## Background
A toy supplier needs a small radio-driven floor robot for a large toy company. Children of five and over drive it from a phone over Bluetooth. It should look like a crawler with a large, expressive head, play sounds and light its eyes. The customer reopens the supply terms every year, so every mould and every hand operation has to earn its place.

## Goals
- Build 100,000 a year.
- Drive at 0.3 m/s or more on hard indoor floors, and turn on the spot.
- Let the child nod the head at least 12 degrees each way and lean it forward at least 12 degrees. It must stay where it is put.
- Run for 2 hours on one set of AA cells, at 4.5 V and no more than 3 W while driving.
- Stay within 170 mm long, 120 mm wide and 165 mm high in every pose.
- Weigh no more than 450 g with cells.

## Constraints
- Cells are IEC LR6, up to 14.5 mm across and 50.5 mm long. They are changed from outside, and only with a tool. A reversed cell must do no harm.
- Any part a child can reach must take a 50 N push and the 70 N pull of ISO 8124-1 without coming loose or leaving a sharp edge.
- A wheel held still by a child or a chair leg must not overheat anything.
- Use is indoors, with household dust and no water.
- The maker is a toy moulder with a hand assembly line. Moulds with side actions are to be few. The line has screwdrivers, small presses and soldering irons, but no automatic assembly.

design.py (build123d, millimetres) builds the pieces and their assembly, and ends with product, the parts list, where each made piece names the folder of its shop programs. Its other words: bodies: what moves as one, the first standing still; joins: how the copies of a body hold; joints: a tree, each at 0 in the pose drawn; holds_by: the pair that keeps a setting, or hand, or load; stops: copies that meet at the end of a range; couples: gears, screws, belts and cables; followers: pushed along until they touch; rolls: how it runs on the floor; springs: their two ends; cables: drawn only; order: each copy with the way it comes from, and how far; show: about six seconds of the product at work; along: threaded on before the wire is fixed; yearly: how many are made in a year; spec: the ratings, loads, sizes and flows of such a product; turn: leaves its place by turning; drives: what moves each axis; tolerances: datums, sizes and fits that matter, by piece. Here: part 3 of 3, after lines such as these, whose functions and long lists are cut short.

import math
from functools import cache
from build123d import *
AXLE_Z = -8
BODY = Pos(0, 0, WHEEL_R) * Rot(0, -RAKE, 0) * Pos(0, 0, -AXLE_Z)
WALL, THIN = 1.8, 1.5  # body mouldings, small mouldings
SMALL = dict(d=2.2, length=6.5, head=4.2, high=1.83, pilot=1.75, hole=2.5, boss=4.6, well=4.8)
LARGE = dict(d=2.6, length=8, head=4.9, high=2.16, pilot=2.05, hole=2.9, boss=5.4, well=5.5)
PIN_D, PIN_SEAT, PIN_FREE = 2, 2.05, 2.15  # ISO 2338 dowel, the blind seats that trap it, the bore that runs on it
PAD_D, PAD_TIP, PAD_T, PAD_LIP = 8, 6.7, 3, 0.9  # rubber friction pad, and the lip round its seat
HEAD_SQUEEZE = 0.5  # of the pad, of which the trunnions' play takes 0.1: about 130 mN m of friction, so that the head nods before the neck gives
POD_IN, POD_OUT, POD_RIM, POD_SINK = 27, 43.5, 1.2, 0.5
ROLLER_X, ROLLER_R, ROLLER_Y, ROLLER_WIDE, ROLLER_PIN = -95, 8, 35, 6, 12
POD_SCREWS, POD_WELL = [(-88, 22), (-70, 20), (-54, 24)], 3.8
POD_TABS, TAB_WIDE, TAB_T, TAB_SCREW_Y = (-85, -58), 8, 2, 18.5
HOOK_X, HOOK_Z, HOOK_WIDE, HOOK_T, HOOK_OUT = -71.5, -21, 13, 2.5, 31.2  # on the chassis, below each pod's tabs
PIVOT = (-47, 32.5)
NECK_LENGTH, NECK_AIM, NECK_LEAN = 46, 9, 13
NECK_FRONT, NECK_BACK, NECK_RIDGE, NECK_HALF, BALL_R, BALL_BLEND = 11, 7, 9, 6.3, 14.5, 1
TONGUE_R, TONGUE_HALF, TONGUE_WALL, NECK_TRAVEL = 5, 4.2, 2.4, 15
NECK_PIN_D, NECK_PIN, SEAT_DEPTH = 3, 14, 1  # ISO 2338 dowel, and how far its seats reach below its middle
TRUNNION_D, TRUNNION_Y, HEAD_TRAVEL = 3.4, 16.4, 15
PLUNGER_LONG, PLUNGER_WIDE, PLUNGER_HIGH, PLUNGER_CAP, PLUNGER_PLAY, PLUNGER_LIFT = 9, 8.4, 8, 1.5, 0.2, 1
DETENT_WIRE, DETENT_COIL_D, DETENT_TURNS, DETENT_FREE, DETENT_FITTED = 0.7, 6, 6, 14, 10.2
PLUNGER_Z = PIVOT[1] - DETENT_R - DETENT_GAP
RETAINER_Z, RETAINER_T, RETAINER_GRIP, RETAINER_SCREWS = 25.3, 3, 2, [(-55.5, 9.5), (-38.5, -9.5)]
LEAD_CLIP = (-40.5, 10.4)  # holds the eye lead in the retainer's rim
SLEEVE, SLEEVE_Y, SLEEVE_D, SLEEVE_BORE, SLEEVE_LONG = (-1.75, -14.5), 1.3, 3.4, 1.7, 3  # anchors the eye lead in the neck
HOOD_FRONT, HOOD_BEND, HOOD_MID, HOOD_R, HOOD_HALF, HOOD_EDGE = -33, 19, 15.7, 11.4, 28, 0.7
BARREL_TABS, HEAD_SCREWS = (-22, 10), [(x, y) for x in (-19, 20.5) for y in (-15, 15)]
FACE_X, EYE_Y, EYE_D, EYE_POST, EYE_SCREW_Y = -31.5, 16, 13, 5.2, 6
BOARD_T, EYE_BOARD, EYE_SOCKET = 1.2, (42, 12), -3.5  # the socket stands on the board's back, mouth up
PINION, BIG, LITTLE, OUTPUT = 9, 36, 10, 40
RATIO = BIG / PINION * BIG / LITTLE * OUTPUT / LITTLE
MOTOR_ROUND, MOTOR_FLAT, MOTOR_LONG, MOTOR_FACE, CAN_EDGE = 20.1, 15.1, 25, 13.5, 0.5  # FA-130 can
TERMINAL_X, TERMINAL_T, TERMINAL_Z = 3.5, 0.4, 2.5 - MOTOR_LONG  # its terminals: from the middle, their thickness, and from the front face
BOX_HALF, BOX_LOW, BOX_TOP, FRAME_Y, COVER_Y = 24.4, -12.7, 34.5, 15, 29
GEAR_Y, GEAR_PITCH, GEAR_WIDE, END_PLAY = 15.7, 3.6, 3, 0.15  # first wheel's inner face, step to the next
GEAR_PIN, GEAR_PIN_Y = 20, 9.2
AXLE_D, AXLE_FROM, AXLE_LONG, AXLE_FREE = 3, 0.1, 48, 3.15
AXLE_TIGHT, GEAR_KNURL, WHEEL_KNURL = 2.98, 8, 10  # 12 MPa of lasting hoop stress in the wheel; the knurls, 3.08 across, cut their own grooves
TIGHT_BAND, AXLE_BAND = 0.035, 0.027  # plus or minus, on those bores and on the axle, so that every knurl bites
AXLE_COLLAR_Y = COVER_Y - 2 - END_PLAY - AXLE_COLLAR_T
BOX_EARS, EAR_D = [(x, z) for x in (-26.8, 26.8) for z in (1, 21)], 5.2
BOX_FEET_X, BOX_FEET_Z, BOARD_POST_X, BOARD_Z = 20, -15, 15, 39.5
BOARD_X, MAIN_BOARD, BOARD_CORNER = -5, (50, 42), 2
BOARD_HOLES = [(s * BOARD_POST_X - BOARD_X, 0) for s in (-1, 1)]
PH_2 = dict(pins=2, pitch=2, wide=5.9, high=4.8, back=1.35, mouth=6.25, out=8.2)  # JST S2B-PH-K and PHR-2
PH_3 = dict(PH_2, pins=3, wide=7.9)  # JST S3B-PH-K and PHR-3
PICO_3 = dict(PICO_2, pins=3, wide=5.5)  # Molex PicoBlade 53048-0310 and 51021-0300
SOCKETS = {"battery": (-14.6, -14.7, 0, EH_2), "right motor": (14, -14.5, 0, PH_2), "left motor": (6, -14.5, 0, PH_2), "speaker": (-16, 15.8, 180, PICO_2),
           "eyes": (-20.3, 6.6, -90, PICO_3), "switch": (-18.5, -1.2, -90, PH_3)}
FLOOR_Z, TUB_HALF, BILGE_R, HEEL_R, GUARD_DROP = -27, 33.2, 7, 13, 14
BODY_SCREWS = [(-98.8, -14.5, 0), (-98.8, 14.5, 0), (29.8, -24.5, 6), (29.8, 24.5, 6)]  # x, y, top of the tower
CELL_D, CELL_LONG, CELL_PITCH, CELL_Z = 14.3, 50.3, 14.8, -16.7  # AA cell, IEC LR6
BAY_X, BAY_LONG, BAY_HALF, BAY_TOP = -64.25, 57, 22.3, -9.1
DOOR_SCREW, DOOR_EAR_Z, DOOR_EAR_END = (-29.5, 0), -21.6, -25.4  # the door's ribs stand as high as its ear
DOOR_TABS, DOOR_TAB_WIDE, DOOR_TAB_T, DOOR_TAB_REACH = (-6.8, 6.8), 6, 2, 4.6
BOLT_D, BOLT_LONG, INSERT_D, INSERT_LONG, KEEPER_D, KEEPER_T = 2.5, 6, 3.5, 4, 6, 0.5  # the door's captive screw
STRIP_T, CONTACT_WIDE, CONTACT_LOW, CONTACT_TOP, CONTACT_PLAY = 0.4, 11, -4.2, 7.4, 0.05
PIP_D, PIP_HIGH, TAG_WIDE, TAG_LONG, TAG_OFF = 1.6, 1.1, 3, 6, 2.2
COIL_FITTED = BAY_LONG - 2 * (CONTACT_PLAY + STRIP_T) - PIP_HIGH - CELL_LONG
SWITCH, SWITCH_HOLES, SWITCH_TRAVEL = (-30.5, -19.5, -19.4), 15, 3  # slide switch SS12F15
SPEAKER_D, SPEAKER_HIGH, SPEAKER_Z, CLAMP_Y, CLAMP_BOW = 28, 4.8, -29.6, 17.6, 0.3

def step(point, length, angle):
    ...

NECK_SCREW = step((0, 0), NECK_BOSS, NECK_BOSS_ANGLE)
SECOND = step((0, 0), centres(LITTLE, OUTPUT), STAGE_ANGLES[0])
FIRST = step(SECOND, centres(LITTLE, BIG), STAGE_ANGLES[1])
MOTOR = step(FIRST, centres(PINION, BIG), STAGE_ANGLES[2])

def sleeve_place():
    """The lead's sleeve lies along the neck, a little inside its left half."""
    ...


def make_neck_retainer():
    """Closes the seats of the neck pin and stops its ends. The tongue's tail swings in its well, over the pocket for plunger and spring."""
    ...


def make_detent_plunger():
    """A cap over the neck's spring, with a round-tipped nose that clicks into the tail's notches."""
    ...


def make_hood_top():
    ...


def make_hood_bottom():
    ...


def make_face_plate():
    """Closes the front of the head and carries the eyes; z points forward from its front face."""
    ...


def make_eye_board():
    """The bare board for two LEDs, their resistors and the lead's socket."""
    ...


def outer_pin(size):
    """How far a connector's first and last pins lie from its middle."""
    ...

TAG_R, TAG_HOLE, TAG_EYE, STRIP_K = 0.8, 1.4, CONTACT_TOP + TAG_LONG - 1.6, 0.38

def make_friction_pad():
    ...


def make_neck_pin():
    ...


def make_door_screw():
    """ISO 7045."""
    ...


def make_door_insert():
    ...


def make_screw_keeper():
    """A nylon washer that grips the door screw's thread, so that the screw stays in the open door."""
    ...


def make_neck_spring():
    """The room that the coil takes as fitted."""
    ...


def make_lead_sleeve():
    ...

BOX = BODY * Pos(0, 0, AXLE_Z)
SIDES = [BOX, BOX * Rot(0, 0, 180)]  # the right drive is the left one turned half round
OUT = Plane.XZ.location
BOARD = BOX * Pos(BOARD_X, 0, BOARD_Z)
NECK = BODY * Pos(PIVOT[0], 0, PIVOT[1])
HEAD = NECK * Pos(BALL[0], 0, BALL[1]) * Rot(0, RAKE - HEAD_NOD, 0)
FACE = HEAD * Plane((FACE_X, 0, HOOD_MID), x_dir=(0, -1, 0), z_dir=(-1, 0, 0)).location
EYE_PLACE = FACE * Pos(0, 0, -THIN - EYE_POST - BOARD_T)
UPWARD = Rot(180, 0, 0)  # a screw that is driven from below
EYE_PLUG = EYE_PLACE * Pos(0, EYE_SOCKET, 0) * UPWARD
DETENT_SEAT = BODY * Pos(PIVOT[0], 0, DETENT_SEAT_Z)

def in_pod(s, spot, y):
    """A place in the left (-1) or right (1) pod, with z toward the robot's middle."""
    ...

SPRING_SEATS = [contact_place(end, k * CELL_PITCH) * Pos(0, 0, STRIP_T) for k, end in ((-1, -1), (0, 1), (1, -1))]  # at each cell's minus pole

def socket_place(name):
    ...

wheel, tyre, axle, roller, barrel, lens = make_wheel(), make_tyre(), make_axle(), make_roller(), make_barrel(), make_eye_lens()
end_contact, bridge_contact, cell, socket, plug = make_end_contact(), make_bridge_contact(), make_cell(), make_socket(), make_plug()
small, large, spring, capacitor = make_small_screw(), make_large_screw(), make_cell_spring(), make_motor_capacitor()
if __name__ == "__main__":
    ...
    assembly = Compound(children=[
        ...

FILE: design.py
        NECK * OUT * Pos(0, 0, -NECK_PIN / 2) * make_neck_pin(),  # Neck pin-1
        BODY * make_neck_retainer(),  # Neck retainer-1
        BODY * Pos(PIVOT[0], 0, PLUNGER_Z) * make_detent_plunger(),  # Detent plunger-1
        DETENT_SEAT * make_neck_spring(),  # Neck spring-1
        NECK * sleeve_place() * make_lead_sleeve(),  # Lead sleeve-1
        HEAD * Pos(0, 0, BALL_R - HEAD_SQUEEZE + PAD_T) * make_friction_pad(),  # Friction pad-1
        HEAD * make_hood_bottom(),  # Hood bottom-1
        HEAD * make_hood_top(),  # Hood top-1
        *[HEAD * Pos(0, 0, HOOD_MID) * Rot(s * 90, 0, 0) * barrel for s in (1, -1)],  # Barrel
        FACE * make_face_plate(),  # Face plate-1
        *[FACE * Pos(s * EYE_Y, 0, -THIN) * lens for s in (1, -1)],  # Eye lens
        EYE_PLACE * make_eye_board(),  # Eye board-1
        EYE_PLUG * socket,  # Socket-3
        EYE_PLUG * plug,  # Plug-3
        *[side * OUT * Pos(*ear, FRAME_Y + THIN) * small for side in SIDES for ear in BOX_EARS[::3]],  # Small screw
        *[in_pod(s, spot, POD_IN + POD_WELL - THIN) * small for s in (-1, 1) for spot in POD_SCREWS],  # Small screw
        *[BODY * Pos(x, s * TAB_SCREW_Y, 0) * small for s in (-1, 1) for x in POD_TABS],  # Small screw
        *[BODY * Pos(SWITCH) * Pos(0, s * SWITCH_HOLES / 2, 0.4) * small for s in (-1, 1)],  # Small screw
        *[BODY * Pos(0, s * CLAMP_Y, SPEAKER_Z + SPEAKER_HIGH + THIN) * small for s in (-1, 1)],  # Small screw
        *[BOARD * Pos(*spot, BOARD_T) * small for spot in BOARD_HOLES],  # Small screw
        *[BODY * Pos(*spot, RETAINER_Z - RETAINER_GRIP) * UPWARD * small for spot in RETAINER_SCREWS],  # Small screw
        *[EYE_PLACE * Pos(s * EYE_SCREW_Y, 0, 0) * UPWARD * small for s in (-1, 1)],  # Small screw
        *[HEAD * Pos(*spot, HOOD_MID - THIN) * UPWARD * small for spot in HEAD_SCREWS],  # Small screw
        HEAD * Pos(NECK_SCREW[0], THIN, NECK_SCREW[1]) * Rot(-90, 0, 0) * small,  # Small screw
        *[BOX * Pos(s * BOX_FEET_X, 0, BOX_FEET_Z - WALL) * UPWARD * large for s in (-1, 1)],  # Large screw
        *[BODY * Pos(x, y, top - WALL) * UPWARD * large for x, y, top in BODY_SCREWS],  # Large screw
        BODY * Pos(*DOOR_SCREW, DOOR_EAR_Z + KEEPER_T) * UPWARD * make_door_insert(),  # Door insert-1
        BODY * Pos(*DOOR_SCREW, DOOR_EAR_Z) * make_screw_keeper(),  # Screw keeper-1
        BODY * Pos(*DOOR_SCREW, DOOR_EAR_Z - THIN) * UPWARD * make_door_screw(),  # Door screw-1
    ])


def point(frame, *xyz):
    return [round(v, 3) for v in (frame * Pos(*xyz)).position]


def way(frame, *xyz):
    return [round(v, 4) for v in (frame * Pos(*xyz)).position - frame.position]


def copies(name, *numbers):
    return [f"{name}-{n}" for n in numbers]


def put(names, come, travel):
    return {"put": [names] if isinstance(names, str) else names, "from": come, "travel": travel}


def made(folder, material, finish, **more):
    return {"folder": folder, "material": material, "finish": finish, **more}


def hinge(name, at, on="chassis", **more):
    return {"name": name, "type": "hinge", "on": on, "moves": name, "at": at, "axis": [0, -1, 0], **more}


BLUE, BLACK, WHITE = "#0a68ec plastic", "#1c1e24 plastic", "#f0eee6 plastic"
UP, DOWN, LEFT, RIGHT = way(BODY, 0, 0, 1), way(BODY, 0, 0, -1), [0, -1, 0], [0, 1, 0]
HEAD_UP, HEAD_DOWN, HEAD_BACK = way(HEAD, 0, 0, 1), way(HEAD, 0, 0, -1), way(HEAD, 1, 0, 0)
HANDS = [("left", 1, SIDES[0], LEFT, RIGHT), ("right", 2, SIDES[1], RIGHT, LEFT)]  # name, copy, place, outward, inward
SPRUNG = list(zip((1, 2, 3), ("Bridge contact-2", "Bridge contact-1", "End contact-2"), SPRING_SEATS))  # spring, its plate, its seat
PLUGGED = {"right motor": ("Socket-1", "Plug-1"), "left motor": ("Socket-2", "Plug-2"),  # the main board's sockets and their plugs
           **{name: (f"{name.title()} socket-1", f"{name.title()} plug-1") for name in ("battery", "speaker", "eyes", "switch")}}
MOTOR_NAME = "FA-130 brushed motor 1.5-4.5 V, 8700 rpm and 2.9 mN m stall at 3 V, D-cut shaft"
SWITCH_NAME = "panel slide switch SS12F15, SPDT, 0.5 A 50 V"  # carries only the gate current of the power MOSFETs

def lead(d, colour, *stations):
    """A wire through stations (body, frame, point, direction)."""
    return {"d": d, "finish": f"{colour} plastic", "through": [[body, point(frame, *at), way(frame, *along)] for body, frame, at, along in stations]}


def wire_end(size, pole):
    return pole * outer_pin(size), 1 - size["out"], size["high"] / 2


def at_plug(name, pole):
    """The end of a wire in a plug; the poles -1 and 1 are its outer pins."""
    return "chassis", socket_place(name), wire_end(SOCKETS[name][-1], pole), (0, 1, 0)


def inside(*stations):
    return [("chassis", BODY, at, along) for at, along in stations]


def leads():
    tag_x, tag_z = BAY_LONG / 2 - CONTACT_PLAY - STRIP_T / 2, CELL_Z + TAG_EYE
    tag_y, pin_z = CELL_PITCH + TAG_OFF, SWITCH[2] + 7.5
    out = [
        lead(1.3, "red", *inside(((BAY_X + tag_x, -tag_y, tag_z), (0.6, 0, 1)), ((-33, -19, 8), (0, -0.2, 1)), ((-31.5, -23, 24), (0.3, -0.3, 1)),
                                 ((-26, -27, 32.5), (1, -0.1, 0.5))), at_plug("battery", -1)),
        lead(1.3, "black", *inside(((BAY_X - tag_x, tag_y, tag_z), (1, -0.5, 0)), ((-74, 3, -4.8), (1, -0.7, 0)), ((-50, -13, -4), (1, -0.5, 0.1)),
                                   ((-36, -20.5, 8), (0.3, -0.4, 1)), ((-31, -25.5, 23), (0.4, -0.3, 1)), ((-24, -28.6, 31.5), (1, -0.1, 0.6))), at_plug("battery", 1)),
    ]
    for pole, colour in ((-1, "red"), (1, "black")):
        # Both motor pairs run out to the left under the board, and turn up round its edge, far from the antenna
        low, high = AXLE_Z + BOX_TOP + 1.2, AXLE_Z + BOARD_Z + BOARD_T + 2.4
        tag_y, tag_z, edge = -MOTOR_FACE - TERMINAL_Z, AXLE_Z + MOTOR[1] + MOTOR_FLAT / 2 + 3.2, PH_2["out"] - SOCKETS["left motor"][1] + 1
        for name, s in (("left", 1), ("right", -1)):
            plug = BOARD_X + SOCKETS[f"{name} motor"][0] + pole
            x = s * MOTOR[0] + TERMINAL_X * pole
            way_out = [((x, tag_y, tag_z), (0.5, -0.5, 0.4)), ((plug - 7, 2 + pole, low + 0.5), (0.7, -1, 0))] if s > 0 else [((x, -tag_y, tag_z), (0, -1, 0.3))]
            bight = [((plug, *step((-edge, (low + high) / 2), (high - low) / 2, -90 - 45 * k)), (0, *step((0, 0), 1, 180 - 45 * k))) for k in range(5)]
            out.append(lead(1, colour, *inside(*way_out, *bight), at_plug(f"{name} motor", pole)))
        pad = step((0, 0), 10.8, 135 + 14 * pole)
        out.append(lead(0.9, colour, *inside(((*pad, SPEAKER_Z + 3.1), (-0.6, 0.6, 1)), ((-16 + pole, 16.5 + 2 * pole, -22.8), (-1, 0.6, 0)), ((-29, 23 + pole, -17), (-0.6, 0.1, 1)),
                                             ((-32.5, 23.5 + pole, 5), (0, 0, 1)), ((-31, 24.5 + pole, 24), (0.4, 0.2, 1)), ((-26, 26.8 + 0.7 * pole, 32), (1, 0.1, 0.6))), at_plug("speaker", -pole)))
        y = SOCKETS["switch"][1] - pole * outer_pin(PH_3)
        out.append(lead(0.8, "white", *inside(((SWITCH[0], SWITCH[1] + 1.5 - 1.5 * pole, pin_z), (-0.4, 0.4, 1)), ((-32, y - 5, 5), (0, 0.4, 1)), ((-32.5, y, 22), (0, 0, 1)),
                                              ((-35.3, y, 31.5), (0, 0, 1))), at_plug("switch", pole)))
        # The eye lead has a plug at each end and lies in the neck as that is closed. Behind its clip it hangs in a loop, so that the shell lifts 100 mm with it plugged in
        y, (clip_x, clip_y) = 0.42 * pole, LEAD_CLIP
        slack = inside(((-38, y + 2.5, 36.5), (0.7, 0.8, -0.8)), ((clip_x + y, clip_y, RETAINER_Z + 1.5), (0, 0, -1)), ((clip_x + y, clip_y, RETAINER_Z - RETAINER_T - 1), (0, 0, -1)),
                       ((-47, y + 11.5, 16), (-1, 0, 0)), ((-64, y + 11.5, 16), (-1, 0, 0)), ((-70, y + 11.5, 10), (0, 0, -1)), ((-64, y + 11.5, 4), (1, 0, 0)),
                       ((-42, y + 11, 5), (1, -0.1, 0.3)), ((-32.5, y + 7.5, 22), (0, -0.1, 1)), ((-34.4, SOCKETS["eyes"][1] + pole * outer_pin(PICO_3), 30.8), (0, 0, 1)))
        out.append(lead(0.8, colour, ("head", EYE_PLUG, wire_end(PH_2, pole), (0, -1, 0)), ("head", HEAD, (-17.5, -y, 24), (1, 0, 0)), ("head", HEAD, (-13, -y, 19), (0.4, 0, -1)),
                        ("neck", HEAD, (-8.5, -y, 10.1), (0.64, 0, -0.77)), ("neck", HEAD, (-1, -y - 0.8, -5), (0.35, 0, -1)),
                        *[("neck", NECK * sleeve_place(), (0, -y, z), (0, 0, 1)) for z in (0, SLEEVE_LONG)], ("neck", NECK, (-3.7, -y, 21), (0.15, 0, -1)),
                        ("neck", NECK, (-1.5, -y, 10.5), (0.45, 0, -1)), ("neck", NECK, (4.2, -y, 6.5), (1, 0, 0)), *slack, at_plug("eyes", -pole)))
    return out


def drive_steps(name, n, side, outward, inward):
    return [put(f"Second gear-{n}", outward, 16), put(f"@{name} axle", outward, 32),
            put(f"Gearbox cover-{n}", outward, 45), put(copies("Small screw", 2 * n - 1, 2 * n), outward, 25)]


product = {
    "name": "K-01 Bluetooth toy rover",
    "yearly": 100000,
    "pieces": {
        "Chassis": made("chassis", "ABS", BLACK),
        "Body shell": made("body_shell", "ABS", BLUE),
        "Tail trim": made("tail_trim", "ABS", BLACK),
        "Battery door": made("battery_door", "ABS", BLACK),
        "End contact": made("end_contact", "brass C260", "nickel", set=True),
        "Bridge contact": made("bridge_contact", "brass C260", "nickel", set=True),
        "Cell spring": made("cell_spring", "spring steel", "nickel"),
        "Speaker clamp": made("speaker_clamp", "ABS", BLACK, flexible=True),
        "Gearbox frame": made("gearbox_frame", "ABS", BLACK),
        "Gearbox cover": made("gearbox_cover", "ABS", BLACK),
        "Pinion": made("pinion", "acetal (POM)", WHITE),
        "First gear": made("first_gear", "acetal (POM)", WHITE),
        "Second gear": made("second_gear", "acetal (POM)", WHITE),
        "Output gear": made("output_gear", "acetal (POM)", WHITE),
        "Axle": made("axle", "bolt steel 23MnB4", "nickel"),
        "Wheel": made("wheel", "ABS", BLACK),
        "Tyre": made("tyre", "TPE", "black rubber"),
        "Main board": made("main_board", "FR4", "green"),
        "Left pod shell": made("pod_shell_left", "ABS", BLACK),
        "Right pod shell": made("pod_shell_right", "ABS", BLACK),
        "Left pod plate": made("pod_plate_left", "ABS", BLACK),
        "Right pod plate": made("pod_plate_right", "ABS", BLACK),
        "Roller": made("roller", "acetal (POM)", BLACK),
        "Left neck half": made("neck_left", "ABS", BLUE),
        "Right neck half": made("neck_right", "ABS", BLUE),
        "Neck retainer": made("neck_retainer", "ABS", BLACK),
        "Detent plunger": made("detent_plunger", "acetal (POM)", WHITE),
        "Neck spring": made("neck_spring", "spring steel", "steel"),
        "Hood bottom": made("hood_bottom", "ABS", BLUE),
        "Hood top": made("hood_top", "ABS", BLUE),
        "Barrel": made("barrel", "ABS", BLUE),
        "Face plate": made("face_plate", "ABS", BLACK),
        "Eye lens": made("eye_lens", "PC", "clear"),
        "Eye board": made("eye_board", "FR4", "green"),
        "Motor can": {"bought": MOTOR_NAME, "material": "steel", "finish": "zinc steel", "grams": 16},
        "Motor shaft": {"bought": MOTOR_NAME, "material": "steel", "finish": "steel", "grams": 0.9},
        "Motor capacitor": {"bought": "ceramic disc capacitor 100 nF 50 V", "material": "ceramic", "finish": "#c8782d paint", "grams": 0.15},
        "Cell": {"bought": "CELL AA", "grams": 23},
        "Switch body": {"bought": SWITCH_NAME, "material": "steel", "finish": "nickel", "grams": 0.7},
        "Switch knob": {"bought": SWITCH_NAME, "material": "acetal (POM)", "finish": BLACK, "grams": 0.2},
        "Speaker": {"bought": "speaker 28 mm, 8 ohm 0.5 W", "material": "steel", "finish": "zinc steel", "grams": 5},
        "Socket": {"bought": "socket JST S2B-PH-K, 2 pins, 2 A", "material": "PA6", "finish": WHITE, "grams": 0.2},
        "Plug": {"bought": "keyed plug JST PHR-2, 2 pins, 2 A", "material": "PA6", "finish": WHITE, "grams": 0.1},
        "Battery socket": {"bought": "socket JST S2B-EH, 2 pins, 3 A", "material": "PA6", "finish": WHITE, "grams": 0.25},
        "Battery plug": {"bought": "keyed plug JST EHR-2, 2 pins, 3 A", "material": "PA6", "finish": WHITE, "grams": 0.12},
        "Speaker socket": {"bought": "socket Molex PicoBlade 53048-0210, 2 pins, 1 A", "material": "PA6", "finish": WHITE, "grams": 0.07},
        "Speaker plug": {"bought": "keyed plug Molex PicoBlade 51021-0200, 2 pins, 1 A", "material": "PA6", "finish": WHITE, "grams": 0.04},
        "Eyes socket": {"bought": "socket Molex PicoBlade 53048-0310, 3 pins, 1 A", "material": "PA6", "finish": WHITE, "grams": 0.09},
        "Eyes plug": {"bought": "keyed plug Molex PicoBlade 51021-0300, 3 pins, 1 A", "material": "PA6", "finish": WHITE, "grams": 0.05},
        "Switch socket": {"bought": "socket JST S3B-PH-K, 3 pins, 2 A", "material": "PA6", "finish": WHITE, "grams": 0.25},
        "Switch plug": {"bought": "keyed plug JST PHR-3, 3 pins, 2 A", "material": "PA6", "finish": WHITE, "grams": 0.13},
        "Lead sleeve": {"bought": f"silicone cable sleeve {SLEEVE_D} x {SLEEVE_BORE} x {SLEEVE_LONG}", "material": "silicone", "finish": "black rubber", "grams": 0.03},
        "Friction pad": {"bought": f"FOOT {PAD_D}x{PAD_T}"},
        "Gear pin": {"bought": f"ISO2338 {PIN_D}x{GEAR_PIN}"},
        "Neck pin": {"bought": f"ISO2338 {NECK_PIN_D}x{NECK_PIN}"},
        "Roller pin": {"bought": f"ISO2338 {PIN_D}x{ROLLER_PIN}"},
        "Small screw": {"bought": f"TAPPING {SMALL['d']}x{SMALL['length']}"},
        "Large screw": {"bought": f"TAPPING {LARGE['d']}x{LARGE['length']}"},
        "Door screw": {"bought": f"ISO7045 M{BOLT_D}x{BOLT_LONG}"},
        "Door insert": {"bought": f"INSERT M{BOLT_D}x{INSERT_LONG}"},
        "Screw keeper": {"bought": f"nylon retaining washer for M{BOLT_D}, {KEEPER_D} x {KEEPER_T}", "material": "PA6", "finish": WHITE, "grams": 0.02},
    },
    "bodies": {
        "chassis": ["Chassis-1"],
        **{f"{name} {body}": [f"{piece}-{n}" for piece in pieces] for name, n, *_ in HANDS for body, pieces in (
            ("wheel", ("Axle", "Output gear", "Wheel", "Tyre")), ("second gear", ("Second gear",)), ("first gear", ("First gear",)),
            ("rotor", ("Motor shaft", "Pinion")), ("roller", ("Roller",)))},
        "neck": ["Left neck half-1", "Right neck half-1", "Lead sleeve-1", "Small screw-29"],
        "head": ["Hood bottom-1", "Hood top-1", "Barrel-1", "Barrel-2", "Face plate-1", "Eye lens-1", "Eye lens-2", "Eye board-1", "Socket-3", "Plug-3", "Friction pad-1",
                 *copies("Small screw", *range(23, 29))],
        "plunger": ["Detent plunger-1"],
        "switch": ["Switch knob-1"],
    },
    # Gear, roller and neck pins are trapped in their seats.
    "joins": [
        *[[f"{a}-{n}", f"{b}-{n}", "press"] for n in (1, 2) for a, b in (("Pinion", "Motor shaft"), ("Output gear", "Axle"), ("Wheel", "Axle"))],
        *[[f"Tyre-{n}", f"Wheel-{n}", "press"] for n in (1, 2)],  # stretched on by hand
        *[[f"Motor capacitor-{n}", f"Motor can-{n}", "solder"] for n in (1, 2)],
        *[[f"Cell spring-{n}", plate, "solder"] for n, plate, _ in SPRUNG],
        *[[plate, "Chassis-1", "stake"] for plate in copies("End contact", 1, 2) + copies("Bridge contact", 1, 2)],  # their tabs are bent over the bay's roof
        ["Door insert-1", "Chassis-1", "press"],  # melted in hot
        *[[socket, "Main board-1", "solder"] for socket, _ in PLUGGED.values()], ["Socket-3", "Eye board-1", "solder"],
        *[[plug, socket, "press"] for socket, plug in (*PLUGGED.values(), ("Socket-3", "Plug-3"))],  # a friction lock that pulls apart by hand
        ["Friction pad-1", "Hood top-1", "glue"],  # self-adhesive
        ["Left neck half-1", "Right neck half-1", "glue"],  # solvent cement on the whole seam, so that the tongue bends as one beam
        ["Left neck half-1", "Lead sleeve-1", "clamp"],
    ],
    "joints": [
        *[hinge(f"{name} {body}", point(side * OUT, *spot, y)) for name, _, side, *_ in HANDS
          for body, spot, y in (("wheel", (0, 0), COVER_Y), ("second gear", SECOND, GEAR_Y + GEAR_PITCH), ("first gear", FIRST, GEAR_Y + GEAR_PITCH), ("rotor", MOTOR, MOTOR_FACE))],
        hinge("left roller", [ROLLER_X, -ROLLER_Y, ROLLER_R]), hinge("right roller", [ROLLER_X, ROLLER_Y, ROLLER_R]),
        hinge("neck", point(NECK, 0, 0, 0), range=[0, NECK_TRAVEL], holds_by=["Detent plunger-1", "Left neck half-1"]),
        hinge("head", point(HEAD, 0, 0, 0), "neck", range=[-HEAD_TRAVEL, HEAD_TRAVEL], holds_by=["Friction pad-1", "Left neck half-1"]),
        {"name": "plunger", "type": "slide", "on": "chassis", "moves": "plunger", "at": point(BODY, PIVOT[0], 0, PLUNGER_Z), "axis": DOWN, "range": [0, PLUNGER_LIFT]},
        {"name": "switch", "type": "slide", "on": "chassis", "moves": "switch", "at": point(BODY, *SWITCH), "axis": LEFT, "range": [0, SWITCH_TRAVEL], "holds_by": ["Switch knob-1", "Switch body-1"]},
    ],
    # Both halves of the neck land on each stop, catch the plunger and rub on the pad; the left one is named
    "stops": [
        {"joint": "neck", "at": 0, "between": ["Left neck half-1", "Body shell-1"]},
        {"joint": "neck", "at": NECK_TRAVEL, "between": ["Left neck half-1", "Body shell-1"]},
        *[{"joint": "head", "at": s * HEAD_TRAVEL, "between": ["Hood bottom-1", "Left neck half-1"]} for s in (-1, 1)],
        {"joint": "plunger", "at": 0, "between": ["Detent plunger-1", "Left neck half-1"]},
        {"joint": "plunger", "at": PLUNGER_LIFT, "between": ["Detent plunger-1", "Neck retainer-1"]},
        *[{"joint": "switch", "at": at, "between": ["Switch knob-1", "Switch body-1"]} for at in (0, SWITCH_TRAVEL)],
    ],
    "followers": [{"joint": "plunger", "between": ["Detent plunger-1", "Left neck half-1"], "toward": -1}],
    "couples": [
        {"follows": f"{name} {follower}", "drive": f"{name} {driver}", "ratio": -ratio, "between": [f"{a}-{n}", f"{b}-{n}"]} for name, n, *_ in HANDS
        for follower, driver, ratio, a, b in (("second gear", "wheel", OUTPUT / LITTLE, "Second gear", "Output gear"),
                                              ("first gear", "second gear", BIG / LITTLE, "First gear", "Second gear"), ("rotor", "first gear", BIG / PINION, "Pinion", "First gear"))
    ],
    # Each cell spring presses a cell's plus pole on the pip across the bay; the cells are free to turn about their own axes.
    "springs": [
        *[{"copy": f"Cell spring-{n}", "from": ["chassis", point(seat, 0, 0, 0)], "to": ["chassis", point(seat, 0, 0, COIL_FITTED)]} for n, _, seat in SPRUNG],
        {"copy": "Neck spring-1", "from": ["chassis", point(DETENT_SEAT, 0, 0, 0)], "to": ["plunger", point(DETENT_SEAT, 0, 0, DETENT_FITTED)]},
    ],
    # 0.76 mN m at 6400 rpm and 2.9 mN m at stall, through 57.6:1 at 70 per cent: 111 rpm and 0.36 m/s.
    # On the spot the controller turns at 40 per cent of that, 190 degrees a second, at which the rollers skid and the tyres keep their grip.
    "drives": [{"joint": f"{name} wheel", "by": [f"Motor can-{n}", f"Motor shaft-{n}"], "rated": 0.03, "peak": 0.115, "speed": round(6400 * 6 / RATIO)} for name, n, *_ in HANDS],
    "rolls": {"along": [-1, 0, 0], "wheels": [["left wheel", "Tyre-1"], ["right wheel", "Tyre-2"], ["left roller", "Roller-1"], ["right roller", "Roller-2"]]},
    # VBAT, 4.5 V from three AA cells, 0.6 A running and 2 A for half a second with both motors stalled: end contacts, 24 AWG to socket J1, a 1.1 A resettable
    #   fuse and two pairs of AO3401A back to back, of which one pair blocks reversed cells and one breaks the line. The slide switch (J6, 30 AWG, 45 uA) works
    #   their gates, and so stops both drives. A 5.6 V zener holds VBAT down when the toy is pushed while switched off, and its motors generate.
    # Motors, 3 V mean by 20 kHz PWM with slow decay, 1 A at stall: DRV8833 to J2 (right) and J3 (left), 26 AWG pairs. It chops at 1.1 A and lets go under 2.6 V.
    #   The controller ramps each start over 0.2 s, reads each bridge's shunt, and stops a motor that draws over 0.6 A for 0.5 s until the command is given anew.
    #   Each motor has 100 nF across its terminals.
    # +3V3, 0.13 A (0.6 A at most) from an AP2112K behind an MT3608 boost converter, which holds 4 V down to 2 V of VBAT: ESP32-WROOM-32E Bluetooth module.
    # Speaker, 0.5 W: PAM8302A amplifier on VBAT to J4, 28 AWG pair.
    # Eyes, 20 mA from VBAT: low-side transistor to J5, 30 AWG pair up the neck to the eye board's socket.
    # No lead fits a socket in which it does harm: J1 is a two-way EH, J2 and J3 are two-way PH, J4 is a two-way and J5 a three-way PicoBlade, J6 a three-way PH.
    "cables": leads(),
    "order": [
        *[{"group": f"{name} axle", "steps": [{"put": [f"Axle-{n}"]}, put(f"Output gear-{n}", inward, 30)]} for name, n, _, _, inward in HANDS],
        *[{"group": f"{name} wheel", "steps": [{"put": [f"Wheel-{n}"]}, put(f"Tyre-{n}", outward, 22)]} for name, n, _, outward, _ in HANDS],
        *[{"group": f"{name} motor", "steps": [{"put": [f"Motor can-{n}", f"Motor shaft-{n}"]}, put(f"Motor capacitor-{n}", UP, 6)]} for name, n, *_ in HANDS],
        {"group": "gearbox", "steps": [
            {"put": ["Gearbox frame-1"]},
            *[put(copies("Gear pin", 2 * n - 1, 2 * n), outward, 10) for _, n, _, outward, _ in HANDS],
            *[put(f"@{name} motor", inward, 56) for name, _, _, _, inward in HANDS],
            # Each pinion is pressed on after the gear that it drives, with an anvil on the tail of the motor's shaft.
            *[put(f"{gear}-{n}", outward, 16) for _, n, _, outward, _ in HANDS for gear in ("First gear", "Pinion")],
            *[one for hand in HANDS for one in drive_steps(*hand)]]},
        {"group": "board", "steps": [{"put": ["Main board-1"]}, put([socket for socket, _ in PLUGGED.values()], UP, 8)]},
        *[{"group": f"{name} pod", "steps": [
            {"put": [f"{name.title()} pod shell-1"]}, put(f"Roller pin-{n}", inward, 16), put(f"Roller-{n}", inward, 14),
            put(f"{name.title()} pod plate-1", inward, 8), put(copies("Small screw", *range(3 * n + 2, 3 * n + 5)), inward, 24)]} for name, n, _, _, inward in HANDS],
        # The eye lead, with its sleeve and both plugs on it, is laid in the left half; its lower plug goes ahead of the neck through hood and shell.
        {"group": "neck", "steps": [{"put": ["Left neck half-1"]}, put("Lead sleeve-1", RIGHT, 8), put("Right neck half-1", RIGHT, 8), put("Small screw-29", RIGHT, 24)]},
        {"group": "eye board", "steps": [{"put": ["Eye board-1"]}, put("Socket-3", HEAD_BACK, 8)]},
        {"group": "eyes", "steps": [
            {"put": ["Face plate-1"]}, put(copies("Eye lens", 1, 2), HEAD_BACK, 12), put("@eye board", HEAD_BACK, 6),
            put(copies("Small screw", 23, 24), HEAD_BACK, 10), put("Barrel-1", LEFT, 12), put("Barrel-2", RIGHT, 12)]},
        {"group": "hood", "steps": [{"put": ["Hood top-1"]}, put("Friction pad-1", HEAD_DOWN, 18)]},
        {"group": "head", "steps": [
            {"put": ["Hood bottom-1"]},
            {"put": ["@neck"], "path": [way(HEAD, 0, 0, 5), way(NECK * Rot(0, -NECK_LEAN, 0), 0, 0, 45), way(HEAD, 0, 0, 35)]},
            put("@eyes", HEAD_UP, 26), put("Plug-3", HEAD_UP, 14), put("@hood", HEAD_UP, 30), put(copies("Small screw", 25, 26, 27, 28), HEAD_DOWN, 90)]},
        {"group": "retainer", "steps": [{"put": ["Neck retainer-1"]}, put("Neck spring-1", UP, 34), put("Detent plunger-1", UP, 28)]},
        {"group": "top", "steps": [
            {"put": ["Body shell-1"]}, put("@head", UP, 42), put("Neck pin-1", RIGHT, 34),
            put("@retainer", DOWN, 36), put(copies("Small screw", 21, 22), DOWN, 34)]},
        *[{"group": f"sprung contact {n}", "steps": [{"put": [plate]}, put(f"Cell spring-{n}", way(seat, 0, 0, 1), 5)]} for n, plate, seat in SPRUNG],
        {"put": ["Chassis-1"]},
        put("Door insert-1", DOWN, 14),
        put("End contact-1", DOWN, 32), *[put(f"@sprung contact {n}", DOWN, 32) for n, _, _ in SPRUNG],
        put(["Switch body-1", "Switch knob-1"], UP, 55), put(copies("Small screw", 15, 16), UP, 52),
        put("Speaker-1", UP, 56), put("Speaker clamp-1", UP, 52), put(copies("Small screw", 17, 18), UP, 56),
        put("@gearbox", UP, 50), put(copies("Large screw", 1, 2), DOWN, 18),
        put("@board", UP, 8), put(copies("Small screw", 19, 20), UP, 14),
        *[put(plug, way(socket_place(name), 0, -1, 0), 8) for name, (_, plug) in PLUGGED.items() if name != "eyes"],
        *[{"put": [f"@{name} pod"], "path": [way(BODY, 0, 0, HOOK_T + 0.15), [22 * v for v in outward]]} for name, _, _, outward, _ in HANDS],
        put(copies("Small screw", 11, 12, 13, 14), UP, 46),
        put("Tail trim-1", UP, 42),
        # The eye lead is plugged in last, while the finished top hangs over the chassis.
        put("Eyes plug-1", way(socket_place("eyes"), 0, -1, 0), 8), put("@top", UP, 45), put(copies("Large screw", 3, 4, 5, 6), DOWN, 46),
        # Both wheels are pressed on in one stroke between two platens, axle against axle.
        *[put(f"@{name} wheel", outward, 20) for name, _, _, outward, _ in HANDS],
        put(copies("Cell", 1, 3), DOWN, 32), put("Cell-2", DOWN, 32), put("Screw keeper-1", DOWN, 14),
        {"put": ["Battery door-1"], "turn": {"at": point(BODY, BAY_X - BAY_LONG / 2 - 2.2, 0, FLOOR_Z + WALL), "axis": RIGHT, "angle": 8},
         "path": [way(BODY * Rot(0, 8, 0), DOOR_TAB_REACH + 0.8, 0, 0), way(BODY, 0, 0, -20)]},
        put("Door screw-1", DOWN, 20),
    ],
    "show": [
        {"light": True, "seconds": 0.4},
        {"move": {"head": -HEAD_TRAVEL}, "seconds": 0.6},
        {"move": {"roll": 250}, "seconds": 1.6},
        {"move": {"neck": NECK_TRAVEL, "head": 10}, "seconds": 1},
        {"move": {"roll": 0, "head": -HEAD_TRAVEL}, "seconds": 1.6},
        {"move": {"neck": 0, "head": 0}, "seconds": 0.8},
    ],
    "tolerances": {
        "Wheel": {"features": [{"at": [AXLE_TIGHT / 2, 0, AXLE_FROM + AXLE_LONG - WHEEL_KNURL / 2], "size": [-TIGHT_BAND, TIGHT_BAND]}]},
        "Output gear": {"features": [{"at": [AXLE_TIGHT / 2, 0, AXLE_COLLAR_Y - GEAR_KNURL / 2], "size": [-TIGHT_BAND, TIGHT_BAND]}]},
        "Axle": {"features": [{"at": [AXLE_D / 2, 0, z], "size": [-AXLE_BAND, AXLE_BAND]} for z in (AXLE_COLLAR_Y - GEAR_KNURL / 2, AXLE_FROM + AXLE_LONG - WHEEL_KNURL / 2)]},
    },
    "spec": {"size": [151, 105, 142], "grams": 355, "volts": 4.5, "watts": 3, "run_hours": 2},
}
